I visited a small maker of first-person-view (FPV) quadcopters that sells through hobby dealers. It wants a five-inch freestyle quadcopter, delivered wired and checked, without propellers or battery. Pilots fly it hard and crash it weekly, and dealers do the repairs. Volume is 150 a year.

**Flying**
- Four 127 mm propellers with M5 bores, 14 N full thrust each.
- Four-cell pack, 16.8 V full, about 190 g, held by a 20 mm strap, with an XT60 plug.
- It carries the pilot's own 160 g action camera on the usual three-prong fitting (M5 screw, 15 mm fingers), set anywhere from level to 40 degrees up.
- Camera and battery must stay supported at ten times their weight.
- The pilot's flight camera is the standard 19 mm type with M2 side screws. It must set from 20 to 50 degrees up with a hand tool.
- Live video at 5.8 GHz and control at 2.4 GHz must hold through rolls and flips.

**Size and mass**
- At most 500 g as delivered.
- It must fit a 250 x 250 x 60 mm case with the propellers off.

**Repair and wear**
- A broken arm must be changed at the field with hand tools, with no board taken out or unsoldered.
- Dealers stock common spares, so keep the usual patterns: flight boards on a 30.5 mm square with M3 screws, video transmitter on a 20 mm square with M2, motors on four M3 screws on a 16 mm circle.
- It lands on grass and concrete in dry weather. Motors and lens must survive ordinary tip-overs, and screw heads must not rub on flat ground.

The maker has what such firms have: printers for several plastics, small lathes, CNC routers and mills, and soldering benches. Outside firms do laser cutting, bending, moulding, casting, laminates, anodising and circuit boards.

# The design

**What the brief loads**

Each motor pulls up with 14 N. At ten times its weight the action camera presses down with 16 N and the battery with 19 N. With both aboard the craft weighs about 8 N against 56 N of thrust, so crashes, not flight, will break things. I design for stiffness in flight and quick repair afterwards.

**1. Motor spacing: a lane between the propellers**

The motors stand on a true X, 120 mm from the centre and so 169.7 mm apart along each side. That leaves 169.7 - 127 = 42.7 mm between neighbouring discs. A 160 mm square would leave 33 mm, exactly the width of the nose that a 19 mm camera needs. With the wider square, the tail sleeves, 16.5 mm from the centre line, still clear the discs by 4.8 mm.

**2. Separate arms that slide out**

Arms and base cut as one plate would be simplest, but one broken arm would scrap the base and mean moving the boards. Arms with closed holes would need the board screws pulled out. So each arm has a forked root. It straddles a root screw and a stack screw, and of the three clamping screws only the one 32 mm from the centre passes through a closed hole. With the motor and ties off, remove that screw, slacken the other two from below, and the arm slides out.

The arms lie between a 2.5 mm bottom plate and a 2 mm clamp plate. Their roots are mitred and key against each other in pairs. One shape serves all four corners, two of them turned over.

**3. Arms in 7075-T6, 5 mm thick**

The worst section is at the outer screw hole: 14 x 88 / (9.8 x 5² / 6) = 30 MPa, against a yield near 500 MPa. Taking the narrowest slotted width, 7.5 mm, all along, the tip rises about 14 x 88³ / (3 x 71,700 x 78) = 0.57 mm.

Carbon laminate at 1.55 g/cm³ against 2.81 would save about 41 g of the arms' 90 g. It loses because its dust is conductive, its plies split at struck edges, and the mass limit can be met without it. The price is that an alloy arm stays bent after a hard hit. A 4 mm slot and three tip windows take out metal where stress is low.

The clamp plate is the same alloy, since the arms lever against it. Across its windows it alone would see 2 x 14 x 84.9 / (15 x 2² / 6) = 238 MPa at full thrust, under half its yield, and the bottom plate shares that load. The bottom and top plates are phenolic laminate, which is light and insulates. Of the action camera's 16 N, the foremost standoffs take 16 x 20 / 34 = 9.4 N. With that on the bottom plate alone, the stress at the capacitor's rear tie slot is 9.4 x 28.8 / (25.5 x 2.5² / 6) = 10 MPa.

**4. Boards stacked, 30 mm inside**

Two boards in a row would take 82 mm of length, and only 51.5 mm is free between the middle standoffs. Stacked, they sit at the rotors' centre. From the bottom plate up, the arm, clamp plate, press nut, spacer nut, two grommets and lock nut take 5 + 2 + 1.5 + 2.4 + 13.6 + 4 = 28.5 mm. Standoffs of 30 mm leave 1.5 mm above the nuts. The stack screws' ends come level with the top plate's underside, so it has holes over them.

The top plate carries the battery between standoffs 56.5 mm apart: 19 x 56.5 / 4 / (36.4 x 2² / 6) = 11 MPa. Its waist takes the 20 mm strap.

**5. Drive: direct, bought motors**

I choose 2207 outrunners of 2450 rpm/V. Torque is 9.55 / 2450 = 3.9 mN m per ampere, so 40 A gives 0.156 N m, or 490 W at 30,000 rpm. An ideal 127 mm disc needs √(14³ / (2 x 1.2 x 0.01267)) = 300 W for 14 N. The propeller must therefore reach 61% of ideal, which a thrust stand must confirm. The speed controller gives 60 A a channel. Four motors at 40 A draw 160 A in bursts, within the XT60's 180 A peak. Its continuous 60 A is only 15 A a motor, so its heating in hard flying is to be tested.

**6. Guards that are also the feet**

A bare motor would take the first knock, and the craft would stand on its screws. A printed cup under each arm tip has a 6 mm floor, which holds the bottom plate 3.5 mm up. The 1.65 mm screw heads then clear flat ground by 1.85 mm. A 4.5 mm floor would leave only 0.35 mm, and a hard landing with 10 N on each arm bends it by up to 0.57 x 10 / 14 = 0.41 mm, so the heads would touch. The guard's walls overlap the lower 5 mm of the bell with 1 mm of air. Metal sleeves carry the motor screws' clamping force past the plastic.

**7. A nose that clamps the camera**

The two M2 side screws draw the nose's walls onto the camera, so no bracket is needed. Ribs stop the tilt at 15 and 55 degrees. The rim leans back 25 degrees, and at 55 degrees the lens is still 2 mm behind its upper and lower parts, though level with the view notches at its sides.

The nose slides over the front standoffs and is held by two chin screws. A cross bar ties its rear ears. Like all the prints it is sintered PA12, which is tough and nearly as strong across its layers as along them. A soft elastomer would cushion better but hold the camera's angle less firmly.

**8. Action camera and antennas**

The three-prong mount shares the four front top screws. Its M5 nut is sunk in the right prong. The video antenna leans back in a cup at the tail, clear of the battery. The receiver has a T antenna under the left rear arm and a whip at the tail, with their rods 45 degrees apart.

**Wiring**

- Three leads lie on each arm, tied down, and climb to the speed controller, where they are soldered from above.
- The battery leads are tied to a standoff, so a pull on the plug spares the pads. A 1000 uF capacitor sits across them.
- Signal plugs have eight, six, five and four ways. The 9 V socket is the narrowest, so no 5 V plug enters it.
- The camera's lead hangs in a bight that its tilt takes up.

**Making, at 150 a year**

- Plates and arms: routed from sheet, with no tooling to pay back. Inside corners need radii. The alloy pieces are anodised.
- Standoffs and cross bar: drawn bar, cut, tapped at both ends and anodised.
- Nose, guards, inserts, mount and tail holder: nylon powder printing, with clearance at sliding fits and crush ribs in the tail's sleeves.
- Flight controller: a circuit board made outside.
- Bought: motors, speed controller, camera, radios, antennas, plugs, grommets, ties and fasteners.

**Assembly**

1. Screw the standoffs and transmitter spacers to the bottom plate.
2. Press eight nuts into the clamp plate, start the stack screws, and slide the arms home.
3. Lower this cross onto the bottom plate and fit the root and arm screws.
4. Fit guards and motors, then transmitter, receiver and capacitor.
5. Fit the speed controller, solder its leads, and add the flight controller.
6. Fit the nose with its camera, then the tail with its antennas.
7. Tie the leads; fit the top plate and action camera mount.
8. Before delivery, check wiring, motor directions, video and control with the propellers off.

**Check against the brief**

- Thrust, 14 N a motor: to be tested.
- Propeller bores and pack: met, with M5 shafts, a speed controller for three to six cells and an XT60.
- Support at ten times weight: the bottom and top plates meet it, at about 11 MPa or less against a bending strength near 100 MPa. The front arms take most, 16 x 132.4 / 169.7 / 2 + 19 / 4 = 11 N each, so they and the clamp plate carry less than at full thrust. The printed mount and the grip of its M5 clamp are to be tested.
- Flight camera, 20 to 50 degrees: met, 15 to 55, with a 1.5 mm hex key. It cannot be set level for slow filming.
- Action camera, level to 40 degrees: the slots allow it; to be tested with the camera's body and the battery in place. If they touch, the mount's hinge must move forward.
- Radio links: to be tested. Both control antennas lie flat, and one is under an alloy arm. Should control fade, that one must stand upright, clear of the metal.
- Mass, 500 g: to be weighed. The pieces come to about 459 g and the leads to about 20 g, so I expect about 480 g. The battery plug's clip, still to come, must fit in the 20 g left.
- Case: met, about 215 x 224 x 55 mm.
- Arm change: met; the boards stay in place, but the arm's cable ties must be cut and replaced.
- Standard patterns and strap: met, with 30.5 mm and M3, 20 mm and M2, 16 mm and M3, and a 21 mm waist for the 20 mm strap.
- Tip-overs: to be tested. Nylon neither cushions nor damps much, so check the video for shake too. Damage to a motor or lens would call for a softer guard or nose rim.
- Screw heads: met on flat ground. At rest they clear it by 1.85 mm, less about 0.1 mm of sag and any error in the prints. A landing with 10 N on each arm leaves 1.85 - 0.41 = 1.4 mm. In a crash they touch from about 14 x 1.85 / 0.57 = 45 N an arm, and on grass they will touch too.

Two weak spots remain. The battery plug hangs free, and the pilot must tuck it under the strap, away from the rear left propeller. A blade that cuts the live leads can start a fire or drop the craft, and nothing on the frame prevents it. That is a miss: before release a clip on the frame must be added to hold the joined plugs and their leads clear of the discs; its place has to be worked out with a battery strapped on. The model does not yet have this clip. The arms should ring near 110 Hz, an estimate to be tested against the flight controller's filters.

design.py (build123d, millimetres) builds the pieces and their assembly, and ends with product, the parts list, where each made piece names the folder of its shop programs. Part 1 of 2:

FILE: design.py
"""Five-inch freestyle quadcopter, as delivered: without propellers and battery. The nose points to -y, the left side is +x."""

import math

from build123d import *


# Heights
GUARD_FLOOR, BOTTOM_T, ARM_T, CLAMP_T, TOP_T, STANDOFF_L = 6, 2.5, 5, 2, 2, 30
ARM_Z = GUARD_FLOOR
BOTTOM_Z = ARM_Z - BOTTOM_T
ARM_TOP = ARM_Z + ARM_T
CLAMP_TOP = ARM_TOP + CLAMP_T
TOP_Z = ARM_Z + STANDOFF_L
ROOF = TOP_Z + TOP_T

# Screw holes
M2, M3, M5 = 2, 3, 5
M2_CLEAR, M3_CLEAR = 2.2, 3.2
M2_PRINTED, M3_PRINTED, M5_PRINTED = 2.4, 3.4, 5.4
HEAD_CLEAR = 6.2  # round an M3 button head
PRESS_NUT_HOLE, PRESS_NUT_D, PRESS_NUT_H, KNURL_L = 4.2, 5.6, 1.5, 1.5  # standard M3 press nut with a toothed shank
KNURL_D = PRESS_NUT_HOLE + 0.08  # its teeth, 4.7 across, cut their own splines in the plate
LEAD_IN = 0.4

# Frame: a true X. Corners of outlines are (x, y, radius).
ARM_L = 120
ARMS = {"rear left": 45, "rear right": 135, "front right": 225, "front left": 315}
TURNED_OVER = ("rear right", "front left")  # the long side of each arm tip faces the centre line
STACK = 30.5  # standard flight stack pattern
STACK_R = STACK / math.sqrt(2)
ARM_SCREW_R = 32
ROOT_SCREW_R = 11.5
WAIST, LOBE, SPINE = 20, 30, 15.5
ROOT_W, NECK_W, NECK_R = 13, 11.5, 85
ROOT_GAP, ROOT_NOTCH, ROOT_END = 0.1, 1.5, 6
ARM_SLOT, ARM_SLOT_R = 4, (59, 104)
TIP_WINDOW = [(5.3, 1.9, 1.5), (9.7, 4, 1.5)]  # three, between the motor screws
MOTOR_PCD, MOTOR_RELIEF = 16, 7  # standard 16 x 16 motor mount
STANDOFF_D, STANDOFF_X, STANDOFF_THREAD, POST_EDGE = 5, 12.25, 8.5, 0.3
STANDOFF_Y = (-61.5, -27.5, 29, 85.5)
STANDOFFS = [(side * STANDOFF_X, y) for y in STANDOFF_Y for side in (1, -1)]
CHIN_X, CHIN_Y = 11.5, -81
CHIN_SCREWS = [(side * CHIN_X, CHIN_Y) for side in (1, -1)]
LOBE_START = WAIST - ROOT_W / math.sqrt(2)
LOBE_CORNER = LOBE - ROOT_W / math.sqrt(2)
ARM_TIP = [(-12, -NECK_W / 2, 4), (-4, -11.5, 8), (2, -13, 8), (14, -14.2, 3), (13.4, 0, 20), (14, 14.2, 3), (0, 13, 20), (-13.6, 13.6, 2.5), (-13.6, NECK_W / 2, 1.5)]
CROSS = [(WAIST, LOBE_START, 8), (LOBE, LOBE_CORNER, 5), (LOBE, LOBE, 5), (LOBE_CORNER, LOBE, 5), (LOBE_START, WAIST, 8)]
TOP_EDGE = [(7.5, -65, 1.5), (9.5, -67.5, 2), (SPINE, -67.5, 3.5), (SPINE, -24, 6), (20.5, -16, 3), (20.5, -11, 2), (18.2, -9, 2), (18.2, 12, 2), (20.5, 14, 2),
            (20.5, 19, 3), (SPINE, 26, 8), (SPINE, 58, 2), (17.7, 61, 2), (17.7, 67, 2), (SPINE, 70, 2), (SPINE, 90, 3.5), (10, 90, 2.5), (7.5, 87, 2)]
BOTTOM_FRONT = [(SPINE, -85.5, 3), (SPINE, -63, 2), (18, -60, 2), (18, -47.5, 1.5), (SPINE, -45, 2), (SPINE, -LOBE, 2)]
BOTTOM_REAR = [(SPINE, LOBE, 2), (SPINE, 64, 2), (18, 67, 2), (18, 74, 2), (SPINE, 77, 2), (SPINE, 95.5, 1.5)]
CENTRE_HOLE, VENT = 8, (12, 24)
TIE_SLOT = (2.6, 4.5)
CLAMP_WINDOW = [(7, 0, 1.5), (15.5, -8.5, 1.5), (15.5, 8.5, 1.5)]  # four, under the speed controller

# Motor guard, about the motor's axis with x along the arm
GUARD_H, GUARD_NECK_H, GUARD_PLAY, GUARD_EDGE = 20.5, 11, 0.25, 0.8
GUARD_WALL = [(-16.3, -1, 0), (-13.5, -8, 1), (-5, -14.8, 10), (2, -17.4, 15), (18.6, -18.2, 6.5), (17.1, 0, 30), (18.6, 18.2, 6.5), (-2, 17.3, 30), (-16.3, 16.8, 4.5)]
GUARD_BEAK = [(12, -17, 0), (17.6, -14, 4), (23, 0, 5), (17.6, 14, 4), (12, 17, 0)]
BEAK_TOP, BEAK_SLOPE = (16.5, 0, 11), 25
GUARD_SHORT, GUARD_LONG, GUARD_SWEEP = 3, -7.5, 8.5  # where the high walls end, and the radius down to the neck
BELL_ROOM = 1
LIMITER_D, LIMITER_L, LIMITER_GRIP = 4.5, 2, 0.08  # metal sleeves take the motor screws' clamping force past the plastic floor
HEAD_POCKET = GUARD_FLOOR - LIMITER_L  # the motor screws enter the base by 3 and end 1.5 under the winding

# Motor 2207, heights above its mounting face
BELL_D, BELL_Z, BELL_SHOULDER, SEAT_Z, SHAFT_TOP = 28.5, 4.5, 6, 19.5, 33.1
BELL_ROOF, HUB_D, HUB_Z, COLLAR_D, COLLAR_H = 1.5, 9.5, 16, 8, 0.4
WINDOWS, WINDOW_IN, WINDOW_OUT, WINDOW_SLOT, SPOKE = 6, 5.7, 12.6, 3, 0.9
THREAD_Z, SHAFT_BORE = 24, 2.6
BASE_D, BASE_T, POST_D, POST_TOP = 23, 3.5, 11, 15.5
STATOR_D, STATOR_H, STATOR_Z, TEETH, TOOTH_W, YOKE_D, SHOE, SLOT_MOUTH = 22, 7, 6.3, 12, 1.5, 13, 0.8, 1.2
COIL_END, POLES, MAGNET_T, MAGNET_ARC, AIR_GAP, RING_T = 1.5, 14, 1.8, 21, 0.2, 0.7
BEARING_BORE, BEARING_D, BEARING_W, BEARING_Z = 4, 9, 4, (2.5, 11.5)  # 684 bearings
INNER_RING_D, OUTER_RING_BORE, BALL_D, BALLS, BUSH_T = 5.4, 7.6, 1.4, 8, 0.5
MAGNET_R = STATOR_D / 2 + AIR_GAP
RING_R = MAGNET_R + MAGNET_T

# Flight camera and nose
PIVOT_Y, PIVOT_Z, TILT, TILT_MIN, TILT_MAX = -71.5, 19.5, 30, 15, 55
CAMERA_W, CAMERA_FRONT, CAMERA_BACK, CAMERA_THREAD = 19, 4, 8, 4  # standard 19 mm micro camera, with brass M2 inserts in its sides
LENS_D, LENS_OUT, BEZEL_W, BEZEL_T = 14, 12, 1, 1
RIM_LEAN, RIM_OUT, RIM_NOTCH, WINDOW_BACK = 25, 16, 2, 8
RIM = [(5.3, -17), (13.5, -14), (15.2, -8), (15.6, 10), (14.2, 17), (5.5, 19.5)]  # across and up, in the rim's plane
RIM_WINDOW = [(5, -12.7, 10), (10.3, -10.6, 6), (12.5, -7.4), (12.5, 9.9), (10.3, 12.6, 6), (5.4, 14.4, 10)]
NOTCH_FOOT, NOTCH_MOUTH = (-7.4, 9.9), (-10.1, 12.3)
NOSE_X, NOSE_TOP_X, SHOULDER_Z, NOSE_INSIDE, NOSE_REAR_INSIDE = 16.5, 16, 29, 10.5, 12
NOSE_JOINT = -62  # the faceted front meets the flat side walls here
NOSE_FACETS = [(4.5, -74, 43.8), (4.9, -65.5, 41), (16, -75, 38), (NOSE_TOP_X, NOSE_JOINT, TOP_Z), (NOSE_X, -73, 32.5), (NOSE_X, NOSE_JOINT, SHOULDER_Z), (NOSE_X, -80.5, 19.5),
               (15.5, -84.5, 12), (NOSE_X, -70, 9), (13.5, -85, ARM_Z), (SPINE, -82.5, ARM_Z), (NOSE_X, NOSE_JOINT, ARM_Z)]
BROW_VALLEY = [(5, -65, 41.3), (4.8, -74, 44), (5.6, -77.5, 44.2), (14.4, -78.6, 41.9), (17, -75, 37.9), (17, -67.8, 35.3), (9.8, -67.8, 35.5), (7.5, -65, 36.5)]
RIM_BEVEL = [(11.5, 19, 0.2), (13.5, 10.5, 0.2), (17.5, 10.5, -3), (15.5, 19, -3)]  # across, up and out, at both upper corners of the rim
CHEEK_FLOOR, CHEEK_IN, CHEEK_OUT = 14.8, [(7, 9.2), (-1.5, 8.4), (-6.8, 0), (-3.3, -8.4), (6.3, -10.5)], [(7.8, 10.4), (-5, 12), (-11.5, 0.5), (-7.5, -11.5), (7.5, -12.5)]  # y and z about the pivot
NOSE_NOTCH, NOSE_NOTCH_D = (-44.5, 16), 4.5
NOSE_TOP = TOP_Z - 0.2  # the top plate bears on the standoffs alone
NOSE_REAR = [(-46, ARM_Z), (-42.5, 27.5), (-44, TOP_Z)]
CAMERA_ROOM = [(-79, ARM_Z - 1), (-85, 12.5), (-84.5, 22.5), (-77, 36), (-70, 34.5), (-66, 31), (-57.5, 31), (-57.5, ARM_Z - 1)]
STOP_X, STOP_L, CAMERA_PAD_D = 7.6, 10, 9
CHIN_BOSS = [(-77, ARM_Z - 1), (-77, 10), (-80, 12.3), (-86, 12.3), (-86, ARM_Z - 1)]
CHIN_NUT_D, CHIN_NUT_L, CHIN_HOLE_L = 4, 4, 5  # standard M3 heat-set insert
EAR_Y, EAR_Z, EAR_R, EAR_HEX, EAR_SEAT = -45, 32, 5, 5.6, 14
BUMPER_X, BUMPER_Y, BUMPER_TOP = 18, (-60, -47.5), 12.5
SLIDE_D = STANDOFF_D + 0.4  # printed bores that slide over the standoffs
BORE_WALL = 1.2  # between a standoff's bore and the insert's pocket
INSERT = [(7.4, 9.8, 1), (-2, 8.4, 3), (-7.2, 0, 3), (-3.5, -8.6, 2.5), (6.8, -10.8, 2.5)]  # y and z about the pivot
INSERT_SEAT, INSERT_FACE, INSERT_SPOT, INSERT_SPOT_D, INSERT_PLAY = 13.3, 15.8, 0.8, 4.2, 0.15
INSERT_SLOT, INSERT_SLOT_AT, INSERT_SLOT_LEAN, INSERT_SLOT_DEEP = (7, 2.2), (0.3, -6.5), -15, 1.4
BAR_D, BAR_THREAD = 4, 8

# Action camera mount: standard three-prong fitting for 15 mm fingers and an M5 screw
MOUNT_T, MOUNT_REAR, HINGE_Y, HINGE_Z = 4, -24.5, -47.5, 48.5
PRONG_R, PRONG_X, PRONG_MID, PRONG_SLOT, FINGER_R = 6.3, 10.2, 3, 3.2, 7.8
PRONG_FRONT, PRONG_REAR, PRONG_BLEND, PRONG_SWEEP, SLOT_LIP = -59.8, -38, 5, 6, 44.5
HINGE_SEAT, HINGE_POCKET_D, HINGE_NUT_AF, HINGE_NUT_H = 9, 10.6, 8, 2.5
NUT_PLAY, NUT_LIP, NUT_MOUTH = 0.3, 0.8, 8.6  # a lip that the nut's corners snap past
NUT_SEAT = PRONG_X - NUT_LIP - NUT_PLAY - HINGE_NUT_H

# Tail holder and antennas
SLEEVE_D, FOOT_W, FOOT_REAR, FOOT_H, WEB_T, ARCH = 8.5, 8.7, 101.5, 11, 3, (13, 11)
CUP_TOP, CUP_LEAN, CUP_D, CUP_L, CUP_CONE, NECK_D, NECK_L = (0, 107, 44.5), 25, 21, 17, 5, 11, 29
HEAD_D, HEAD_L, HEAD_PLAY, STEM_D, STEM_L = 17, 14.5, 0.4, 5, 10
WHIP_D, WHIP_Y, WHIP_Z, WHIP_X = 1.4, 97, 11, (7.5, 27.5)
WHIP_BOOT_D, WHIP_BOOT_L, WHIP_HOLE, WHIP_WAY = 2.8, 5.5, 2, 3.6
BOOT_GRIP, BOOT_GRIP_L = 0.3, 5  # both antennas' rubber boots are squeezed lightly and over a short length, so that they go in and out by hand
PUSH_SLOT = (6, 3)  # under the video antenna's cap
RIBS, RIB_ARC, RIB_L, RIB_GRIP = 3, 40, 5, 0.09  # crush ribs at both ends of each sleeve grip the standoff
DIPOLE_R, DIPOLE_SPAN, DIPOLE_D, DIPOLE_CAP, DIPOLE_HUB = 67, 47, 1.3, (3.6, 8), (5, 11, 3)

# Board stack
NUT_H, LOCK_NUT_H, BOARD_T = 2.4, 4, 1.6
GROMMET_D, GROMMET_NECK, GROMMET_FOOT, GROMMET_CAP = 6, 4, 3.6, 1.6
GROMMET_H = GROMMET_FOOT + BOARD_T + GROMMET_CAP
SPACER_NUT_Z = CLAMP_TOP + PRESS_NUT_H
GROMMET_Z = (SPACER_NUT_Z + NUT_H, SPACER_NUT_Z + NUT_H + GROMMET_H)
ESC_Z, FC_Z = (z + GROMMET_FOOT for z in GROMMET_Z)
ESC_TOP, FC_TOP = ESC_Z + BOARD_T, FC_Z + BOARD_T
ESC_W, ESC_L, ESC_REAR, PHASE_PITCH, PHASE_X, BATTERY_PAD = 41, 44.5, 20, 4, 19, (4.5, -22)
BRIDGE_X, BRIDGE_Y, PAD_T, CAP_LEAD_X = 8.5, 6.1, 0.8, 1.9
FC_W, FC_CORNER = 37.5, 3.5
SOCKET_D, SOCKET_H, PIN_PITCH, PLUG_OUT, PLUG_GRIP = 4.25, 2.9, 1, 2, 0.04  # JST SH
HARNESS_WAYS, CAMERA_WAYS, RECEIVER_WAYS, SIGNAL_WAYS = 8, 6, 5, 4  # each lead has its own width; the 5 V plugs of camera and receiver are too wide for the 9 V socket
FC_SOCKET_X, FC_SOCKET_Y, CAMERA_SOCKET_Z = 4.5, FC_W / 2 - 0.75, 3

# Rear and front bays
VTX_Y, VTX_W, VTX_HOLES, VTX_SPACER, VTX_T, VTX_SINK = 51, 28, 20, 5, 1.2, 4  # 20 x 20 M2 pattern
VTX_Z = ARM_Z + VTX_SPACER
VTX_SOCKET_X = 3
COAX_Y, COAX_D, COAX_H, COAX_TAIL = VTX_Y + VTX_W / 2 - 3, 2.2, 2.4, 3  # standard U.FL
RX_Y, RX = 71.5, (22, 11, 4)
CAP_Y, CAP_D, CAP_X = -38.5, 10, (-15.5, 4.5)

# Leads and ties
PHASE_D, BATTERY_D, TIE_W, TIE_T, TIE_HEAD = 1.8, 4.4, 2.5, 0.9, (4.5, 4.2, 3.4)
PHASE_TURN, PHASE_TURN_R = (15.5, 14.5), 7.4  # the middle lead's bend round a grommet
TIE_R, TIP_TIE_R, WRAP_R, WRAP_L, WRAP_T = 63, 98.3, 103, 6, 0.4
SPLICE_R, SPLICE_L, SPLICE_D, SPLICE_PITCH, SPLICE_LIFT = 79, 9, 2.4, 3.1, 1.4
XT60, XT60_PITCH, XT60_AT, XT60_TURN, SHRINK_D, SHRINK_L = (8.1, 16, 15.5), 7.2, (26, 31.5, 31.5), (-5, -8, -4), 5.6, 14  # standard XT60


def rounded(corners):
    """A face through corners (x, y) or (x, y, radius)."""
    area = sum(a[0] * b[1] - b[0] * a[1] for a, b in zip(corners, corners[1:] + corners[:1]))
    with BuildSketch() as shape:
        Polygon(*[c[:2] for c in (corners if area > 0 else corners[::-1])], align=None)
        for x, y, *radius in corners:
            if radius and radius[0]:
                fillet(shape.vertices().sort_by_distance((x, y, 0))[0], radius[0])
    return shape.sketch


def both_sides(half):
    return half + [(-x, *rest) for x, *rest in reversed(half)]


def turned(corners, angle):
    c, s = math.cos(math.radians(angle)), math.sin(math.radians(angle))
    return [(x * c - y * s, x * s + y * c, *rest) for x, y, *rest in corners]


def on_arms(radius):
    return [turned([(radius, 0)], angle)[0] for angle in ARMS.values()]


def square(pitch, y=0):
    return [(i * pitch / 2, y + j * pitch / 2) for i in (1, -1) for j in (1, -1)]


UP = (Align.CENTER, Align.CENTER, Align.MIN)
DOWN = (Align.CENTER, Align.CENTER, Align.MAX)
MOTOR_HOLES = on_arms(MOTOR_PCD / 2)
BOTTOM_HOLES = {M3_CLEAR: STANDOFFS + CHIN_SCREWS + on_arms(ARM_SCREW_R) + on_arms(ROOT_SCREW_R), M2_CLEAR: square(VTX_HOLES, VTX_Y)}
CLAMP_HOLES = {M3_CLEAR: on_arms(ARM_SCREW_R), PRESS_NUT_HOLE: on_arms(ROOT_SCREW_R) + on_arms(STACK_R)}
TOP_HOLES = {M3_CLEAR: STANDOFFS + square(STACK)}  # four lie over the stack screws' ends
ARM_HOLES = {M3_CLEAR: [(ARM_SCREW_R, 0)] + [(ARM_L + x, y) for x, y in MOTOR_HOLES]}


# ---------------------------------------------------------------- routed plates

def make_bottom_plate():
    front = [(x, -y, r) for x, y, r in reversed(CROSS[:3])]
    with BuildPart() as plate:
        with BuildSketch():
            add(rounded(both_sides(BOTTOM_FRONT + front + CROSS[:3] + BOTTOM_REAR)))
            for d, places in BOTTOM_HOLES.items():
                with Locations(*places):
                    Circle(d / 2, mode=Mode.SUBTRACT)
            Circle(CENTRE_HOLE / 2, mode=Mode.SUBTRACT)
            with Locations(*on_arms(STACK_R)):  # the stack screws' heads locate the arms on it
                Circle(HEAD_CLEAR / 2, mode=Mode.SUBTRACT)
            with Locations((0, VTX_Y)):  # air to the video transmitter
                SlotOverall(VENT[1], VENT[0], 90, mode=Mode.SUBTRACT)
            with Locations(*[(side * (RX[0] + TIE_SLOT[0] - 1) / 2, RX_Y) for side in (1, -1)]):  # the receiver's tie
                SlotOverall(TIE_SLOT[1] + 1, TIE_SLOT[0], 90, mode=Mode.SUBTRACT)
            with Locations(*[(sum(CAP_X) / 2, CAP_Y + side * (CAP_D + TIE_SLOT[0] - 1) / 2) for side in (1, -1)]):  # the capacitor's tie
                SlotOverall(TIE_SLOT[1] + 1, TIE_SLOT[0], mode=Mode.SUBTRACT)
        extrude(amount=BOTTOM_T)
    return plate.part


def make_clamp_plate():
    with BuildPart() as plate:
        with BuildSketch():
            add(rounded([corner for angle in (0, 90, 180, 270) for corner in turned(CROSS, angle)]))
            for d, places in CLAMP_HOLES.items():
                with Locations(*places):
                    Circle(d / 2, mode=Mode.SUBTRACT)
            Circle(CENTRE_HOLE / 2, mode=Mode.SUBTRACT)
            with PolarLocations(0, len(ARMS)):
                add(rounded(CLAMP_WINDOW), mode=Mode.SUBTRACT)
        extrude(amount=CLAMP_T)
    return plate.part


def make_top_plate():
    with BuildPart() as plate:
        with BuildSketch():
            add(rounded(both_sides(TOP_EDGE)))
            for d, places in TOP_HOLES.items():
                with Locations(*places):
                    Circle(d / 2, mode=Mode.SUBTRACT)
        extrude(amount=TOP_T)
    return plate.part


def make_arm():
    """Along +x from the frame's centre. The mitred roots key each other; the fork lets an arm slide out past the slackened root and stack screws."""
    mitre = turned([(ROOT_END, ROOT_GAP, 1), (WAIST - 6, ROOT_GAP, 2), (WAIST - 3.5, ROOT_NOTCH, 2), (WAIST, ROOT_NOTCH, 0.5), (WAIST, LOBE_START, 8)], -45)
    end_x, end_y, _ = mitre[0]
    flank = [(TIE_R, -ROOT_W / 2, 0), (NECK_R, -NECK_W / 2, 0)]
    inboard = [(end_x, end_y, 1), (end_x + end_y + ROOT_W / 2, -ROOT_W / 2, 2)] + flank  # straight, to pass the standoff
    prong = [(STACK_R + M3_CLEAR / 2, -M3_CLEAR / 2, 1.5), (end_x, -M3_CLEAR / 2, 1)]
    with BuildPart() as arm:
        with BuildSketch():
            add(rounded(prong + mitre + flank + [(ARM_L + x, y, r) for x, y, r in ARM_TIP] + [(x, -y, r) for x, y, r in reversed(prong + inboard)]))
            with Locations(*ARM_HOLES[M3_CLEAR]):
                Circle(M3_CLEAR / 2, mode=Mode.SUBTRACT)
            with Locations((sum(ARM_SLOT_R) / 2, 0)):
                SlotOverall(ARM_SLOT_R[1] - ARM_SLOT_R[0], ARM_SLOT, mode=Mode.SUBTRACT)
            with Locations((ARM_L, 0)):
                Circle(MOTOR_RELIEF / 2, mode=Mode.SUBTRACT)
                with PolarLocations(0, 3, -90, 270):
                    add(rounded(TIP_WINDOW + [(x, -y, r) for x, y, r in reversed(TIP_WINDOW)]), mode=Mode.SUBTRACT)
        extrude(amount=ARM_T)
    return arm.part


# ---------------------------------------------------------------- turned pieces

def tapped_post(d, length, thread, depth):
    with BuildPart() as post:
        Cylinder(d / 2, length, align=UP)
        chamfer(post.edges(), POST_EDGE)
        with Locations(Location((0, 0, length)), Location((0, 0, 0), (180, 0, 0))):
            CounterSinkHole(thread / 2, thread / 2 + 0.1, depth, 90)
    return post.part


def make_standoff():
    return tapped_post(STANDOFF_D, STANDOFF_L, M3, STANDOFF_THREAD)


def make_cross_bar():
    return tapped_post(BAR_D, 2 * NOSE_REAR_INSIDE, M2, BAR_THREAD)


# ---------------------------------------------------------------- printed pieces

def make_guard():
    """For the rear left and front right motors; the long wall is on +y."""
    with BuildPart() as guard:
        extrude(rounded(GUARD_WALL), GUARD_H)
        fillet(guard.faces().sort_by(Axis.Z)[-1].edges(), GUARD_EDGE)
        chamfer(guard.faces().sort_by(Axis.Z)[0].edges(), GUARD_EDGE)
        with BuildPart() as beak:  # the skid at the tip
            extrude(rounded(GUARD_BEAK), GUARD_H)
            chamfer(beak.faces().sort_by(Axis.Z)[0].edges(), GUARD_EDGE)
            split(bisect_by=Plane(BEAK_TOP).rotated((0, BEAK_SLOPE, 0)), keep=Keep.BOTTOM)
            fillet(beak.faces().sort_by(Axis.Z)[-1].edges().filter_by(lambda e: e.center().X > GUARD_BEAK[0][0] + 0.1), 2 * GUARD_EDGE)
        with BuildSketch(Plane.XY.offset(GUARD_FLOOR)):  # the arm's tip drops in from above
            add(rounded([(-ARM_L / 4, -NECK_W / 2)] + ARM_TIP + [(-ARM_L / 4, NECK_W / 2)]))
            offset(amount=GUARD_PLAY)
        extrude(amount=GUARD_H, mode=Mode.SUBTRACT)
        with Locations((0, 0, GUARD_NECK_H + 2)):
            Cylinder(BELL_D / 2 + BELL_ROOM, GUARD_H, align=UP, mode=Mode.SUBTRACT)
        for end, way in ((GUARD_SHORT, 1), (GUARD_LONG, -1)):  # both walls sweep down to the arm
            step = [(end, GUARD_H + 1), (end, GUARD_NECK_H, GUARD_SWEEP), (-BELL_D, GUARD_NECK_H), (-BELL_D, GUARD_H + 1)]
            extrude(Plane.XZ * rounded(step), way * BELL_D, mode=Mode.SUBTRACT)
        with Locations(Plane.XY.rotated((180, 0, 0))):
            with Locations(*MOTOR_HOLES):
                CounterBoreHole((LIMITER_D - LIMITER_GRIP) / 2, HEAD_CLEAR / 2, HEAD_POCKET, GUARD_H)
            Hole(MOTOR_RELIEF / 2, GUARD_H)
    return guard.part


def make_mirrored_guard():
    with BuildPart() as guard:
        add(mirror(make_guard(), Plane.XZ, mode=Mode.PRIVATE))
    return guard.part


def facing(lean):
    """The plane through the camera's pivot that looks forward and up by lean."""
    return Plane((0, PIVOT_Y, PIVOT_Z), (1, 0, 0), (0, -math.cos(math.radians(lean)), math.sin(math.radians(lean))))


def insert_outline(play=0):
    with BuildSketch() as outline:
        add(rounded(INSERT))
        if play:
            offset(amount=play)
    return outline.sketch


def make_nose():
    rim = facing(RIM_LEAN).offset(RIM_OUT)
    side = Plane.YZ.shift_origin((0, PIVOT_Y, PIVOT_Z))
    with BuildPart() as nose:
        ConvexPolyhedron([tuple(rim.from_local_coords(p)) for p in both_sides(RIM)] + both_sides(NOSE_FACETS), align=Align.NONE)
        with BuildPart():  # flat side walls with their ears
            with BuildSketch(Plane.YZ):
                add(rounded([(NOSE_JOINT, ARM_Z), *NOSE_REAR, (NOSE_JOINT, TOP_Z)]))
                with Locations((EAR_Y, EAR_Z)):
                    Circle(EAR_R)
            extrude(amount=NOSE_X, both=True)
            extrude(Plane.XZ * rounded(both_sides([(NOSE_X, ARM_Z), (NOSE_X, SHOULDER_Z), (NOSE_TOP_X, TOP_Z)])), -NOSE_JOINT, mode=Mode.INTERSECT)
        foot = [(NOSE_X, y + way, z) for y, way in zip(BUMPER_Y, (-1.5, 1)) for z in (ARM_Z, BUMPER_TOP + 2)]
        ConvexPolyhedron(both_sides(foot + [(BUMPER_X, y, z) for y in BUMPER_Y for z in (ARM_Z, BUMPER_TOP)]), align=Align.NONE)
        extrude(Plane.XY.offset(NOSE_TOP) * rounded(both_sides([(7.3, TOP_EDGE[0][1] - 0.3), (9.3, TOP_EDGE[1][1] - 0.3), (2 * NOSE_X, TOP_EDGE[1][1] - 0.3), (2 * NOSE_X, 0)])), MOUNT_T * 3, mode=Mode.SUBTRACT)
        # the window, and the notches that widen the lens's field at each side
        extrude(rim * rounded(both_sides(RIM_WINDOW)), WINDOW_BACK - RIM_OUT, mode=Mode.SUBTRACT)
        notch = [(NOTCH_MOUTH[0], 0), (NOTCH_FOOT[0], -RIM_NOTCH), (NOTCH_FOOT[1], -RIM_NOTCH), (NOTCH_MOUTH[1], 0), (0, RIM_NOTCH)]
        extrude(Plane(rim.origin, rim.y_dir, rim.x_dir) * rounded(notch), 2 * NOSE_X, both=True, mode=Mode.SUBTRACT)
        # the camera's room; a rib on each side ends its tilt both ways
        extrude(Plane.YZ * rounded(CAMERA_ROOM), STOP_X, both=True, mode=Mode.SUBTRACT)
        with BuildSketch(Plane.YZ):
            add(rounded(CAMERA_ROOM))
            half = (TILT_MAX - TILT_MIN) / 2
            apex = turned([(-CAMERA_FRONT / math.cos(math.radians(half)), 0)], -TILT_MIN - half)[0]
            rib = [apex, *turned([(-CAMERA_FRONT, STOP_L), (-RIM_OUT, STOP_L)], -TILT_MIN), *turned([(-RIM_OUT, -STOP_L), (-CAMERA_FRONT, -STOP_L)], -TILT_MAX)]
            with Locations((PIVOT_Y, PIVOT_Z)):
                add(rounded(rib), mode=Mode.SUBTRACT)
            add(rounded(CHIN_BOSS), mode=Mode.SUBTRACT)
        extrude(amount=NOSE_INSIDE, both=True, mode=Mode.SUBTRACT)
        with Locations((0, CAMERA_ROOM[-1][0], 0)):
            Box(2 * NOSE_REAR_INSIDE, STACK, 2 * ROOF, align=(Align.CENTER, Align.MIN, Align.MIN), mode=Mode.SUBTRACT)
        # a pad on each wall bears on the camera, with a lead-in all round
        with Locations(*[Location((way * CAMERA_W / 2, PIVOT_Y, PIVOT_Z), (0, way * 90, 0)) for way in (1, -1)]):
            Cone(CAMERA_PAD_D / 2, CAMERA_PAD_D / 2 + 2 * (NOSE_INSIDE - CAMERA_W / 2), NOSE_INSIDE - CAMERA_W / 2, align=UP)
        with BuildPart(mode=Mode.PRIVATE) as cuts:  # all that one side lacks
            extrude(side.offset(INSERT_SEAT) * insert_outline(INSERT_PLAY), NOSE_X - INSERT_SEAT)
            ConvexPolyhedron([(x, PIVOT_Y + y, PIVOT_Z + z) for x, edge in ((CHEEK_FLOOR, CHEEK_IN), (NOSE_X + 0.1, CHEEK_OUT)) for y, z in edge], align=Align.NONE)
            with Locations((STANDOFF_X, STANDOFF_Y[0], ARM_Z)):  # the wall runs on round the standoff
                Cylinder(SLIDE_D / 2 + BORE_WALL, STANDOFF_L, align=UP, mode=Mode.SUBTRACT)
                Cylinder(SLIDE_D / 2, STANDOFF_L, align=UP)
                Cone(SLIDE_D / 2 + LEAD_IN, SLIDE_D / 2, LEAD_IN, align=UP)
            with Locations(side):
                Cylinder(M2_PRINTED / 2, NOSE_X, align=UP)
            with BuildSketch(Plane.YZ.offset(EAR_SEAT)), Locations((EAR_Y, EAR_Z)):
                RegularPolygon(EAR_HEX / 2, 6, major_radius=False, rotation=30)
            extrude(amount=NOSE_X - EAR_SEAT)
            with BuildSketch(Plane.YZ.offset(NOSE_INSIDE)):
                with Locations((EAR_Y, EAR_Z)):
                    Circle(M2_PRINTED / 2)
                with Locations(NOSE_NOTCH):
                    Circle(NOSE_NOTCH_D / 2)
            extrude(amount=BUMPER_X - NOSE_INSIDE)
            with Locations((CHIN_X, CHIN_Y, ARM_Z)):
                Cylinder(CHIN_NUT_D / 2, CHIN_HOLE_L, align=UP)
                Cone(CHIN_NUT_D / 2 + LEAD_IN, CHIN_NUT_D / 2, LEAD_IN, align=UP)
            ConvexPolyhedron([(x, y, z + rise) for x, y, z in BROW_VALLEY for rise in (0, MOUNT_T * 3)], align=Align.NONE)
            ConvexPolyhedron([tuple(rim.from_local_coords((x, y, z + rise))) for x, y, z in RIM_BEVEL for rise in (0, RIM_OUT)], align=Align.NONE)
        add([cuts.part, mirror(cuts.part, Plane.YZ, mode=Mode.PRIVATE)], mode=Mode.SUBTRACT)
    return nose.part


def make_left_insert():
    """About the camera's pivot. Its outline keys it in the nose; the screw draws it and the nose's wall against the camera."""
    with BuildPart() as insert:
        extrude(Plane.YZ.offset(INSERT_SEAT) * insert_outline(), INSERT_FACE - INSERT_SEAT)
        chamfer(insert.faces().filter_by(Axis.X).edges(), 0.3)
        with BuildSketch(Plane.YZ.offset(INSERT_FACE)), Locations(INSERT_SLOT_AT):
            SlotOverall(*INSERT_SLOT, INSERT_SLOT_LEAN)
        extrude(amount=-INSERT_SLOT_DEEP, mode=Mode.SUBTRACT)
        with Locations(Plane.YZ.offset(INSERT_FACE)):
            CounterBoreHole(M2_PRINTED / 2, INSERT_SPOT_D / 2, INSERT_SPOT)
        with Locations((STANDOFF_X, STANDOFF_Y[0] - PIVOT_Y, 0)):  # room for the wall round the standoff
            Cylinder(SLIDE_D / 2 + BORE_WALL + INSERT_PLAY, STANDOFF_L, mode=Mode.SUBTRACT)
    return insert.part


def make_right_insert():
    with BuildPart() as insert:
        add(mirror(make_left_insert(), Plane.YZ, mode=Mode.PRIVATE))
    return insert.part


def make_mount():
    deck, hinge = ROOF + MOUNT_T, Vector(HINGE_Y, HINGE_Z)

    def flank(y, way):
        """Where a straight flank from the deck at y touches the prong's round end."""
        foot = Vector(y, deck) - hinge
        return hinge + foot.normalized().rotate(Axis.Z, way * math.degrees(math.acos(PRONG_R / foot.length))) * PRONG_R

    front, rear = flank(PRONG_FRONT, -1), flank(PRONG_REAR, 1)
    with BuildPart() as mount:
        extrude(Plane.XY.offset(ROOF) * rounded(both_sides(TOP_EDGE[:3] + [(SPINE, MOUNT_REAR, 2)])), MOUNT_T)
        chamfer(mount.faces().sort_by(Axis.Z)[-1].edges(), LEAD_IN)
        with BuildSketch(Plane.YZ):
            add(rounded([(TOP_EDGE[0][1] + 1, ROOF), (TOP_EDGE[0][1] + 1, deck), (PRONG_FRONT, deck, PRONG_BLEND), (front.X, front.Y), (rear.X, rear.Y), (PRONG_REAR, deck, PRONG_SWEEP), (STANDOFF_Y[1], deck), (STANDOFF_Y[1], ROOF)]))
            with Locations(hinge):
                Circle(PRONG_R)
        extrude(amount=PRONG_X, both=True)
        for x in (PRONG_MID / 2, -PRONG_MID / 2 - PRONG_SLOT):
            with BuildSketch(Plane.YZ.offset(x)):
                add(rounded([(PRONG_FRONT, SLOT_LIP), (HINGE_Y, SLOT_LIP), (HINGE_Y, deck), (MOUNT_REAR, deck), (MOUNT_REAR, 2 * HINGE_Z), (PRONG_FRONT, 2 * HINGE_Z)]))
                with Locations(hinge):
                    Circle(FINGER_R)
            extrude(amount=PRONG_SLOT, mode=Mode.SUBTRACT)
        with Locations(Plane.YZ.offset(PRONG_X)), Locations(hinge):
            CounterBoreHole(M5_PRINTED / 2, HINGE_POCKET_D / 2, PRONG_X - HINGE_SEAT)
        with BuildSketch(Plane.YZ.offset(-NUT_SEAT)), Locations(hinge):  # the nut is sunk in the right prong
            RegularPolygon((HINGE_NUT_AF + NUT_PLAY) / 2, 6, major_radius=False, rotation=30)
        extrude(amount=-HINGE_NUT_H - NUT_PLAY, mode=Mode.SUBTRACT)
        with Locations(Location((-PRONG_X, HINGE_Y, HINGE_Z), (0, -90, 0))):
            CounterSinkHole(NUT_MOUTH / 2, NUT_MOUTH / 2 + LEAD_IN, NUT_LIP, 90)
        with Locations(*[(x, y, deck) for x, y in STANDOFFS[:4]]):
            Hole(M3_PRINTED / 2, MOUNT_T)
            Cylinder(HEAD_CLEAR / 2, MOUNT_T, align=UP, mode=Mode.SUBTRACT)
    return mount.part


CUP = Plane(CUP_TOP, (1, 0, 0), (0, math.sin(math.radians(CUP_LEAN)), math.cos(math.radians(CUP_LEAN))))


def make_tail_holder():
    y = STANDOFF_Y[3]
    with BuildPart() as rib:
        crest, root = (STANDOFF_D - RIB_GRIP) / 2, SLIDE_D / 2 + LEAD_IN
        revolve(Plane.XZ * rounded([(root, 0), (crest, 1), (crest, RIB_L - 1), (root, RIB_L)]), Axis.Z, RIB_ARC)
    with BuildPart() as holder:
        with BuildSketch(Plane.XY.offset(ARM_Z)):
            with Locations(*STANDOFFS[6:]):
                Circle(SLEEVE_D / 2)
            with Locations((0, y + (SLEEVE_D - WEB_T) / 2 - 1)):
                Rectangle(2 * STANDOFF_X, WEB_T)
        extrude(amount=STANDOFF_L)
        with BuildPart() as feet:
            with BuildSketch(Plane.XY.offset(ARM_Z)), Locations(*[(x, (y - SLEEVE_D / 2 + FOOT_REAR) / 2) for x, _ in STANDOFFS[6:]]):
                RectangleRounded(FOOT_W, FOOT_REAR - y + SLEEVE_D / 2, 3.5)
            extrude(amount=FOOT_H)
            fillet(feet.edges().group_by(Axis.Z)[-1], 2)
        with BuildPart() as cup:
            with Locations(CUP):
                Cylinder(CUP_D / 2, CUP_L, align=DOWN)
            fillet(cup.edges().filter_by(GeomType.CIRCLE).sort_by(Axis.Z)[-1], 0.6)
            with Locations(CUP.offset(-CUP_L)):
                Cone(NECK_D / 2, CUP_D / 2, CUP_CONE, align=DOWN)
                Cylinder(NECK_D / 2, NECK_L - CUP_L, align=DOWN)
        gusset = [(y + 2, ARM_Z + ARCH[1]), (CUP_TOP[1] - 12, ARM_Z + ARCH[1] + 3), (CUP_TOP[1] - 10, TOP_Z), (y + 2, TOP_Z)]
        extrude(Plane.YZ * rounded(gusset), NECK_D / 2 - 1, both=True)
        with Locations(CUP):
            CounterSinkHole((HEAD_D + HEAD_PLAY) / 2, (HEAD_D + HEAD_PLAY) / 2 + LEAD_IN, HEAD_L, 90)
        with Locations(CUP.offset(-HEAD_L)):  # the neck grips the antenna's rubber boot
            CounterSinkHole((STEM_D - BOOT_GRIP) / 2, STEM_D / 2 + LEAD_IN, BOOT_GRIP_L, 90)
            with Locations((0, 0, -BOOT_GRIP_L)):
                Cylinder((STEM_D + HEAD_PLAY) / 2, NECK_L - HEAD_L - BOOT_GRIP_L + 2, align=DOWN, mode=Mode.SUBTRACT)
            with Locations((0, STEM_D, 1)):
                Box(PUSH_SLOT[0], CUP_D, PUSH_SLOT[1], align=(Align.CENTER, Align.MIN, Align.MAX), mode=Mode.SUBTRACT)
        arch = both_sides([(ARCH[0] / 2, ARM_Z), (ARCH[0] / 2, ARM_Z + ARCH[1] - ARCH[0] / 2 + 1), (1, ARM_Z + ARCH[1])])  # way for both coaxial leads
        extrude(Plane.XZ.offset(-y + SLEEVE_D) * rounded(arch), -2 * SLEEVE_D, mode=Mode.SUBTRACT)
        with Locations(*[Location((x, y, ARM_Z), (180, 0, 0)) for x, _ in STANDOFFS[6:]]):
            CounterSinkHole(SLIDE_D / 2, SLIDE_D / 2 + LEAD_IN, STANDOFF_L, 90)
        with Locations(*[(x, y, z) for x, _ in STANDOFFS[6:] for z in (ARM_Z + 1, TOP_Z - RIB_L - 1)]), PolarLocations(0, RIBS, 90 - RIB_ARC / 2):
            add(rib.part)
        # the whip comes up through the right foot and goes tip first into the left one, so its lead and plug pass no hole
        with Locations(Location((STANDOFF_X - FOOT_W / 2, WHIP_Y, WHIP_Z), (0, -90, 0))):
            CounterSinkHole((WHIP_BOOT_D - BOOT_GRIP) / 2, WHIP_BOOT_D / 2 + LEAD_IN, WHIP_X[0] + WHIP_BOOT_L - STANDOFF_X + FOOT_W / 2, 90)
            Hole(WHIP_HOLE / 2, FOOT_W)
        with Locations((0, WHIP_Y, WHIP_Z + WHIP_WAY / 2)):
            Box(STANDOFF_X + 1, WHIP_WAY, FOOT_H, align=(Align.MAX, Align.CENTER, Align.MAX), mode=Mode.SUBTRACT)
    return holder.part


# ---------------------------------------------------------------- the motor, bought as a unit

def ring(outside, bore, height, z=0):
    with BuildPart() as tube:
        with BuildSketch(Plane.XY.offset(z)):
            Circle(outside / 2)
            Circle(bore / 2, mode=Mode.SUBTRACT)
        extrude(amount=height)
    return tube.part


def make_motor_base():
    with BuildPart() as base:
        with BuildSketch() as foot:
            Circle(BASE_D / 2)
            with PolarLocations(BASE_D / 2, 4):
                Circle(3.6, mode=Mode.SUBTRACT)
            fillet(foot.vertices(), 1)
            with Locations(*MOTOR_HOLES):
                Circle(M3 / 2, mode=Mode.SUBTRACT)
        extrude(amount=BASE_T)
        Cylinder(POST_D / 2, POST_TOP, align=UP)
        Cylinder(POST_D / 2 + 0.6, STATOR_Z, align=UP)  # the stator's shoulder
        Cylinder(BEARING_D / 2 - 0.5, POST_TOP, align=UP, mode=Mode.SUBTRACT)
        Cylinder(BEARING_D / 2, BEARING_Z[0] + BEARING_W, align=UP, mode=Mode.SUBTRACT)
        with Locations((0, 0, BEARING_Z[1])):
            Cylinder(BEARING_D / 2, BEARING_W, align=UP, mode=Mode.SUBTRACT)
    return base.part


def make_stator_core():
    with BuildPart() as core:
        with BuildSketch(Plane.XY.offset(STATOR_Z)):
            Circle(STATOR_D / 2)
            Circle(STATOR_D / 2 - SHOE, mode=Mode.SUBTRACT)
            with PolarLocations(STATOR_D / 2, TEETH, 180 / TEETH):
                Rectangle(4 * SHOE, SLOT_MOUTH, mode=Mode.SUBTRACT)
            with PolarLocations((STATOR_D - SHOE) / 4, TEETH):
                Rectangle((STATOR_D - SHOE) / 2, TOOTH_W)
            Circle(YOKE_D / 2)
            Circle(POST_D / 2, mode=Mode.SUBTRACT)
        extrude(amount=STATOR_H)
    return core.part


def make_winding():
    """Twelve coils, each round its tooth, and the wires that link them underneath."""
    inner, outer, z = YOKE_D / 2 + 0.1, STATOR_D / 2 - SHOE - 0.35, STATOR_Z + STATOR_H / 2
    with BuildPart() as coil:
        for r in (inner, outer):
            half = r * math.tan(math.pi / TEETH) - 0.15
            with BuildSketch(Plane.YZ.offset(r)), Locations((0, z)):
                RectangleRounded(2 * half, STATOR_H + 2 * COIL_END, 1.3)
        loft(ruled=True)
        with Locations((outer, 0, z)):
            Box(STATOR_D, TOOTH_W, STATOR_H, mode=Mode.SUBTRACT)
    with BuildPart() as winding:
        with PolarLocations(0, TEETH):
            add(coil.part)
        add(ring(2 * inner + 3, 2 * inner + 1, 0.8, STATOR_Z - COIL_END - 0.3))
    return winding.part


def make_bearing_outer():
    """Outer ring with its two shields and its balls."""
    pitch = (INNER_RING_D + OUTER_RING_BORE) / 4
    with BuildPart() as outer:
        add(ring(BEARING_D, OUTER_RING_BORE, BEARING_W))
        add([ring(OUTER_RING_BORE, INNER_RING_D + 0.2, 0.2, z) for z in (0.2, BEARING_W - 0.4)])
        with Locations((0, 0, BEARING_W / 2)), PolarLocations(pitch + 0.05, BALLS):
            Sphere(BALL_D / 2)
    return outer.part


def make_bearing_inner():
    pitch = (INNER_RING_D + OUTER_RING_BORE) / 4
    with BuildPart() as inner:
        add(ring(INNER_RING_D, BEARING_BORE, BEARING_W))
        with Locations((0, 0, BEARING_W / 2)):
            Torus(pitch + 0.05, BALL_D / 2 + 0.02, mode=Mode.SUBTRACT)
    return inner.part


def make_bell():
    r, inside = BELL_D / 2, RING_R + RING_T
    with BuildSketch() as windows:  # a slot in each spoke, a triangle between the spokes
        Circle(WINDOW_OUT)
        with PolarLocations(r / 2, WINDOWS):
            Rectangle(r, WINDOW_SLOT + 2 * SPOKE, mode=Mode.SUBTRACT)
        fillet(windows.vertices(), 1.3)
        with PolarLocations((WINDOW_IN + WINDOW_OUT) / 2, WINDOWS):
            RectangleRounded(WINDOW_OUT - WINDOW_IN, WINDOW_SLOT, 1.4)
    with BuildPart() as bell:
        wall = [(M5 / 2, HUB_Z), (HUB_D / 2, HUB_Z), (HUB_D / 2, SEAT_Z - BELL_ROOF, 1), (inside, SEAT_Z - BELL_ROOF, BELL_SHOULDER - 1.4), (inside, BELL_Z), (r, BELL_Z),
                (r, SEAT_Z - COLLAR_H, BELL_SHOULDER), (COLLAR_D / 2, SEAT_Z - COLLAR_H), (COLLAR_D / 2, SEAT_Z), (M5 / 2, SEAT_Z)]
        revolve(Plane.XZ * rounded(wall), Axis.Z)
        extrude(Plane.XY.offset(STATOR_Z + STATOR_H + 1) * windows.sketch, SEAT_Z, mode=Mode.SUBTRACT)
    return bell.part


def make_flux_ring():
    return ring(2 * (RING_R + RING_T), 2 * RING_R, STATOR_Z + STATOR_H - BELL_Z, BELL_Z)


def make_magnet():
    with BuildPart() as magnet:
        with BuildSketch(Plane.XZ), Locations((MAGNET_R, STATOR_Z)):
            Rectangle(MAGNET_T, STATOR_H, align=Align.MIN)
        revolve(axis=Axis.Z, revolution_arc=MAGNET_ARC)
    return magnet.part


def make_motor_shaft():
    """Hollow; M5 propeller thread on top, tapped for the retaining screw below."""
    r, foot, seat = M5 / 2, BEARING_Z[0], BEARING_Z[1] + BEARING_W
    with BuildPart() as shaft:
        side = [(SHAFT_BORE / 2, foot), (BEARING_BORE / 2, foot), (BEARING_BORE / 2, seat), (r, seat),
                (r, THREAD_Z - 0.3), (r - 0.3, THREAD_Z), (r, THREAD_Z + 0.3), (r, SHAFT_TOP - 0.6), (r - 0.6, SHAFT_TOP), (SHAFT_BORE / 2, SHAFT_TOP)]
        revolve(Plane.XZ * rounded(side), Axis.Z)
    return shaft.part


def make_shaft_bush():
    return ring(INNER_RING_D, SHAFT_BORE, BUSH_T, BEARING_Z[0] - BUSH_T)


# ---------------------------------------------------------------- screws and nuts

def screw(d, length, head_d, head_h, key, button):
    """ISO 7380 button head or ISO 4762 cap head; the head bears on z = 0."""
    with BuildPart() as made:
        with BuildSketch(Plane.XZ):
            with BuildLine():
                rim = 0.15 * head_h if button else 0.9 * head_h
                top = (0.23 * head_d if button else head_d / 2 - 0.1 * head_h, head_h)
                Polyline(top, (0, head_h), (0, -length), (0.38 * d, -length), (d / 2, 0.12 * d - length), (d / 2, 0), (head_d / 2, 0), (head_d / 2, rim))
                if button:
                    RadiusArc((head_d / 2, rim), top, -0.55 * head_d)
                else:
                    Line((head_d / 2, rim), top)
            make_face()
        revolve(axis=Axis.Z)
        with BuildSketch(Plane.XY.offset(head_h)):
            RegularPolygon(key / 2, 6, major_radius=False)
        extrude(amount=-0.6 * head_h, mode=Mode.SUBTRACT)
    return made.part


def m3_screw(length):
    return screw(M3, length, 5.7, 1.65, 2, True)


def pan_head(d, length, head_d, head_h):
    """ISO 7045, with its cross recess."""
    with BuildPart() as made:
        Cylinder(head_d / 2, head_h, align=UP)
        fillet(made.faces().sort_by(Axis.Z)[-1].edges(), head_h / 2)
        Cylinder(d / 2, length, align=DOWN)
        with Locations((0, 0, head_h)), PolarLocations(0, 2, angular_range=180):
            Box(head_d / 2, d / 4, 0.6 * head_h, align=DOWN, mode=Mode.SUBTRACT)
    return made.part

def nut(d, flats, height, collar=0):
    with BuildPart() as made:
        with BuildSketch():
            RegularPolygon(flats / 2, 6, major_radius=False)
        extrude(amount=height)
        edge = 0.06 * flats
        revolve(Plane.XZ * rounded([(0, 0), (flats / 2, 0), (0.6 * flats, edge), (0.6 * flats, height - edge), (flats / 2, height), (0, height)]), Axis.Z, mode=Mode.INTERSECT)
        if collar:
            Cylinder(flats / 2 - 0.15, height + collar, align=UP)
            fillet(made.faces().sort_by(Axis.Z)[-1].edges(), d / 6)
        Cylinder(d / 2, height + collar, align=UP, mode=Mode.SUBTRACT)
    return made.part


def make_press_nut():
    with BuildPart() as made:
        add([ring(PRESS_NUT_D, M3, PRESS_NUT_H), ring(KNURL_D, M3, KNURL_L, -KNURL_L)])
    return made.part


def make_grommet():
    with BuildPart() as grommet:
        add([ring(GROMMET_D, M3, GROMMET_FOOT), ring(GROMMET_NECK, M3, GROMMET_H), ring(GROMMET_D, M3, GROMMET_CAP, GROMMET_H - GROMMET_CAP)])
        chamfer(grommet.edges().filter_by(GeomType.CIRCLE).filter_by(lambda e: e.radius > M3 / 2 + 1 and not 1 < e.center().Z < GROMMET_H - 1), LEAD_IN)
    return grommet.part


# ---------------------------------------------------------------- camera, about its pivot with the lens along +z

CAMERA_SOCKET = Location((0, CAMERA_SOCKET_Z - SOCKET_H, -CAMERA_BACK), (-90, 180, 0))  # pin 1 on the right, as on the flight controller


def make_camera_body():
    with BuildPart() as camera:
        with BuildSketch(Plane.XY.offset(-CAMERA_BACK)):
            RectangleRounded(CAMERA_W, CAMERA_W, 1.5)
        extrude(amount=CAMERA_BACK + CAMERA_FRONT)
        chamfer(camera.faces().sort_by(Axis.Z)[0].edges(), 0.8)
        Cylinder(LENS_D / 2 + 0.2, CAMERA_FRONT + 2, align=UP)  # lock ring
        Cylinder(LENS_D / 2 - 1, LENS_OUT - BEZEL_T, align=UP)
        with Locations((0, 0, LENS_OUT - BEZEL_T)):
            Cylinder(LENS_D / 2, 3, align=DOWN)
        with Locations(*[Location((side * CAMERA_W / 2, 0, 0), (0, side * 90, 0)) for side in (1, -1)]):
            Hole(M2 / 2, CAMERA_THREAD)
        extrude(CAMERA_SOCKET * Plane.XZ.location * plug_section(CAMERA_WAYS), SOCKET_D - 1, mode=Mode.SUBTRACT)
    return camera.part


def make_camera_bezel():
    return ring(LENS_D, LENS_D - 2 * BEZEL_W, BEZEL_T, LENS_OUT - BEZEL_T)


def make_camera_glass():
    r, z = LENS_D / 2 - BEZEL_W, LENS_OUT - BEZEL_T
    with BuildPart() as glass:
        with BuildSketch(Plane.XZ):
            with BuildLine():
                Polyline((0, LENS_OUT), (0, z), (r, z), (r, z + 0.4), (0.66 * r, z + 0.7), (0.6 * r, z + 0.3), (0.36 * r, z + 0.3))
                TangentArc((0, LENS_OUT), (0.36 * r, z + 0.3), tangent=(1, 0))
            make_face()
        revolve(axis=Axis.Z)
    return glass.part


# ---------------------------------------------------------------- electrics

PHASE_PADS = [(side * PHASE_X, PHASE_PITCH * (k - 2.5)) for side in (1, -1) for k in range(6)]
BATTERY_PADS = [(side * BATTERY_PAD[0], BATTERY_PAD[1]) for side in (1, -1)]


def make_esc_board():
    with BuildPart() as board:
        with BuildSketch():
            tab = BATTERY_PAD[0] + 4.5
            add(rounded(both_sides([(tab, ESC_REAR - ESC_L, 1), (tab, -ESC_REAR, 1), (ESC_W / 2, -ESC_REAR, 3), (ESC_W / 2, ESC_REAR, 3)])))
            with Locations(*square(STACK)):
                Circle(GROMMET_NECK / 2, mode=Mode.SUBTRACT)
        extrude(amount=BOARD_T)
    return board.part


def make_esc_bridge():
    """One channel's six transistors, driver and controller under their coating."""
    with BuildPart() as parts:
        Box(15.4, 11.6, 0.2, align=UP)
        with Locations((-5.7, 0), (5.7, 0)), GridLocations(0, 3.8, 1, 3):
            Box(3.3, 3.3, 1, align=UP)
        with GridLocations(0, 5.6, 1, 2):
            Box(4, 4, 0.9, align=UP)
    return parts.part


def make_phase_joint():
    """Solder round the board's edge on a motor pad, about the pad's middle."""
    with BuildPart() as joint:
        with Locations((0.3, 0, BOARD_T / 2)):
            Box(3.6, 2.6, BOARD_T + 1.6)
        fillet(joint.edges(), 0.7)
        with Locations((ESC_W / 2 - PHASE_X, 0, 0)):
            Box(5, 5, BOARD_T, align=(Align.MAX, Align.CENTER, Align.MIN), mode=Mode.SUBTRACT)
    return joint.part


def make_battery_pad():
    with BuildPart() as pad:
        Box(6, 4.6, PAD_T, align=UP)
        fillet(pad.edges().filter_by(Axis.Z), 1.5)
    return pad.part


def make_flight_controller():
    with BuildPart() as board:
        with BuildSketch():
            RectangleRounded(FC_W, FC_W, FC_CORNER)
            with Locations(*square(STACK)):
                Circle(GROMMET_NECK / 2, mode=Mode.SUBTRACT)
        extrude(amount=BOARD_T)
    return board.part


def socket(ways):
    """JST SH side-entry socket: it stands on z = 0, its mouth at y = 0 opens to +y, pin 1 is toward +x; the rib keys the plug."""
    with BuildPart() as made:
        Box(ways * PIN_PITCH + 2, SOCKET_D, SOCKET_H, align=(Align.CENTER, Align.MAX, Align.MIN))
        extrude(Plane.XZ * plug_section(ways), SOCKET_D - 1, mode=Mode.SUBTRACT)
    return made.part


def plug_section(ways, grip=0):
    w = (ways * PIN_PITCH + grip) / 2
    return rounded(both_sides([(w + 0.6, 0.5), (w + 0.6, 1.3), (w + 0.2, 1.3), (w + 0.2, SOCKET_H - 0.5)]))


def plug(ways):
    with BuildPart() as made:
        extrude(Plane.XZ * plug_section(ways, PLUG_GRIP), SOCKET_D - 1)
        with Locations((0, 0, 0.2)):
            Box(ways * PIN_PITCH + 1.6, PLUG_OUT, SOCKET_H - 0.4, align=(Align.CENTER, Align.MIN, Align.MIN))
    return made.part


def make_vtx_board():
    with BuildPart() as board:
        with BuildSketch():
            RectangleRounded(VTX_W, VTX_W, 2.5)
            with Locations(*square(VTX_HOLES)):
                Circle(M2_CLEAR / 2, mode=Mode.SUBTRACT)
        extrude(amount=VTX_T)
    return board.part


def make_coax_connector():
    """U.FL socket with its plug; the lead leaves toward +y."""
    with BuildPart() as connector:
        Box(COAX_D + 0.4, COAX_D + 0.4, 0.4, align=UP)
        Cylinder(COAX_D / 2, COAX_H, align=UP)
        with Locations((0, 0, COAX_H)):
            Box(1.6, COAX_TAIL, 1.4, align=(Align.CENTER, Align.MIN, Align.MAX))
    return connector.part


def make_vtx_spreader():
    with BuildPart() as spreader:
        with BuildSketch(Plane.XY.offset(VTX_T)):
            RectangleRounded(VTX_W - 2, VTX_HOLES - 7, 1)
        extrude(amount=VTX_SINK)
        with Locations((0, 0, VTX_T + VTX_SINK)), GridLocations(3, 0, 8, 1):
            Box(1.6, VTX_W, VTX_SINK / 2, align=DOWN, mode=Mode.SUBTRACT)
    return spreader.part


def make_receiver():
    with BuildPart() as receiver:
        Box(*RX, align=UP)
        fillet(receiver.edges().filter_by(Axis.X), 1)
    return receiver.part


def make_capacitor():
    """Along +z, with its two cropped legs."""
    length = CAP_X[1] - CAP_X[0]
    with BuildPart() as can:
        Cylinder(CAP_D / 2, length, align=UP)
        fillet(can.edges().filter_by(GeomType.CIRCLE), 0.6)
        with Locations((0, 0, length - 2.5)):
            Torus(CAP_D / 2 + 0.4, 0.8, mode=Mode.SUBTRACT)
        with Locations((0, 2.5, length), (0, -2.5, length)):
            Cylinder(0.4, 1.5, align=UP)
    return can.part


def make_xt60():
    """Its wire face is y = 0 and its mouth opens to +y; the chamfered side, the minus pole, is up."""
    w, length, h = XT60
    body = both_sides([(w / 2, -h / 2, 0.4), (w / 2, h / 2 - 2.6, 0.4), (w / 2 - 2.4, h / 2, 0.4)])
    with BuildPart() as housing:
        extrude(Plane.XZ * rounded(body), -length)
        with BuildSketch(Plane.XZ.offset(-length)):
            add(rounded(body))
            offset(amount=-0.7, kind=Kind.INTERSECTION)
        extrude(amount=length / 2, mode=Mode.SUBTRACT)
        with Locations(*[(side * w / 2, 4, -1) for side in (1, -1)]):  # finger grips
            Box(0.8, 4.5, 9.5, mode=Mode.SUBTRACT)
        with Locations(Plane.XZ), GridLocations(0, XT60_PITCH, 1, 2):
            Cylinder(1.75, length, align=DOWN, mode=Mode.SUBTRACT)
    return housing.part


def make_xt60_pin():
    """Along +z from the wire face: the solder cup is behind it."""
    with BuildPart() as pin:
        Cylinder(1.75, XT60[1] - 1, align=UP)
        fillet(pin.faces().sort_by(Axis.Z)[-1].edges(), 0.8)
        Cylinder(BATTERY_D / 2, 4, align=DOWN)
    return pin.part


def make_shrink_sleeve():
    with BuildPart() as sleeve:
        revolve(Plane.XZ * rounded([(BATTERY_D / 2, 0), (SHRINK_D / 2 + 0.2, 0), (SHRINK_D / 2 + 0.2, -5), (SHRINK_D / 2 - 0.1, -7), (SHRINK_D / 2 - 0.1, -SHRINK_L), (BATTERY_D / 2, -SHRINK_L)]), Axis.Z)
    return sleeve.part


def make_video_antenna():
    with BuildPart() as antenna:
        Cylinder(HEAD_D / 2, HEAD_L, align=DOWN)
        Cylinder(HEAD_D / 2, 0.6, align=UP)
        fillet(antenna.edges().filter_by(GeomType.CIRCLE), 1.2)
    return antenna.part


def make_antenna_boot():
    with BuildPart() as boot:
        with Locations((0, 0, -HEAD_L)):
            Cylinder(STEM_D / 2, STEM_L, align=DOWN)
        chamfer(boot.faces().sort_by(Axis.Z)[0].edges(), LEAD_IN)
    return boot.part


def make_whip_antenna():
    with BuildPart() as whip:
        Cylinder(WHIP_D / 2, WHIP_X[1] - WHIP_X[0], align=UP)
        fillet(whip.faces().sort_by(Axis.Z)[-1].edges(), 0.4)
        Cylinder(WHIP_BOOT_D / 2, WHIP_BOOT_L, align=UP)
        chamfer(whip.faces().sort_by(Axis.Z)[0].edges(), LEAD_IN)
    return whip.part


def make_dipole():
    """Hangs under z = 0 with its rods along y; the stem for the coaxial lead points to -x."""
    z = -DIPOLE_HUB[2] / 2
    with BuildPart() as dipole:
        Box(*DIPOLE_HUB, align=DOWN)
        Box(DIPOLE_R - TIE_R + 4, DIPOLE_HUB[0], DIPOLE_HUB[2], align=(Align.MAX, Align.CENTER, Align.MAX))
        fillet(dipole.edges().filter_by(Axis.Z), 1)
        with Locations(Location((0, 0, z), (90, 0, 0))):
            Cylinder(DIPOLE_D / 2, DIPOLE_SPAN - 2)
        with BuildPart() as caps:
            with Locations(*[Location((0, side * (DIPOLE_SPAN - DIPOLE_CAP[1]) / 2, z), (90, 0, 0)) for side in (1, -1)]):
                Cylinder(DIPOLE_CAP[0] / 2, DIPOLE_CAP[1])
            fillet(caps.edges().filter_by(GeomType.CIRCLE), 1.4)
    return dipole.part


def tie(inside, head):
    """A cable tie drawn tight round the outline inside, in the xy plane; head is where its ratchet head stands."""
    with BuildPart() as made:
        with BuildSketch():
            add(inside)
            offset(amount=TIE_T)
        extrude(amount=TIE_W / 2, both=True)
        with BuildPart() as block:
            with Locations(head):
                Box(TIE_HEAD[2], TIE_HEAD[0], TIE_HEAD[1], align=(Align.MIN, Align.CENTER, Align.CENTER))
            fillet(block.edges(), 0.5)
        extrude(inside, TIE_HEAD[1], both=True, mode=Mode.SUBTRACT)
    return made.part


def arm_tie(width, under=()):
    """Round an arm of that width and its three leads; x is across the arm, y up from its underside."""
    leads = both_sides([(width / 2, 0, 0), (width / 2, ARM_T, 0), (1.5 * PHASE_D + 0.5, ARM_T + PHASE_D + WRAP_T, 1.5)])
    return tie(rounded(leads + list(under)), Pos(width / 2, ARM_T - 1))


def make_dipole_tie():
    return arm_tie(ROOT_W, [(-DIPOLE_HUB[0] / 2, -DIPOLE_HUB[2]), (DIPOLE_HUB[0] / 2, -DIPOLE_HUB[2])])


def make_receiver_tie():
    return tie(rounded(both_sides([(RX[0] / 2, -BOTTOM_T), (RX[0] / 2, RX[2])])), Pos(RX[0] / 2, RX[2] + 0.2))


def make_capacitor_tie():
    with BuildSketch() as inside:
        with Locations((0, CAP_D / 2)):
            Circle(CAP_D / 2)
            Rectangle(CAP_D, CAP_D / 2 + BOTTOM_T, align=(Align.CENTER, Align.MAX))
    return tie(inside.sketch, Pos(CAP_D / 2, CAP_D / 2))
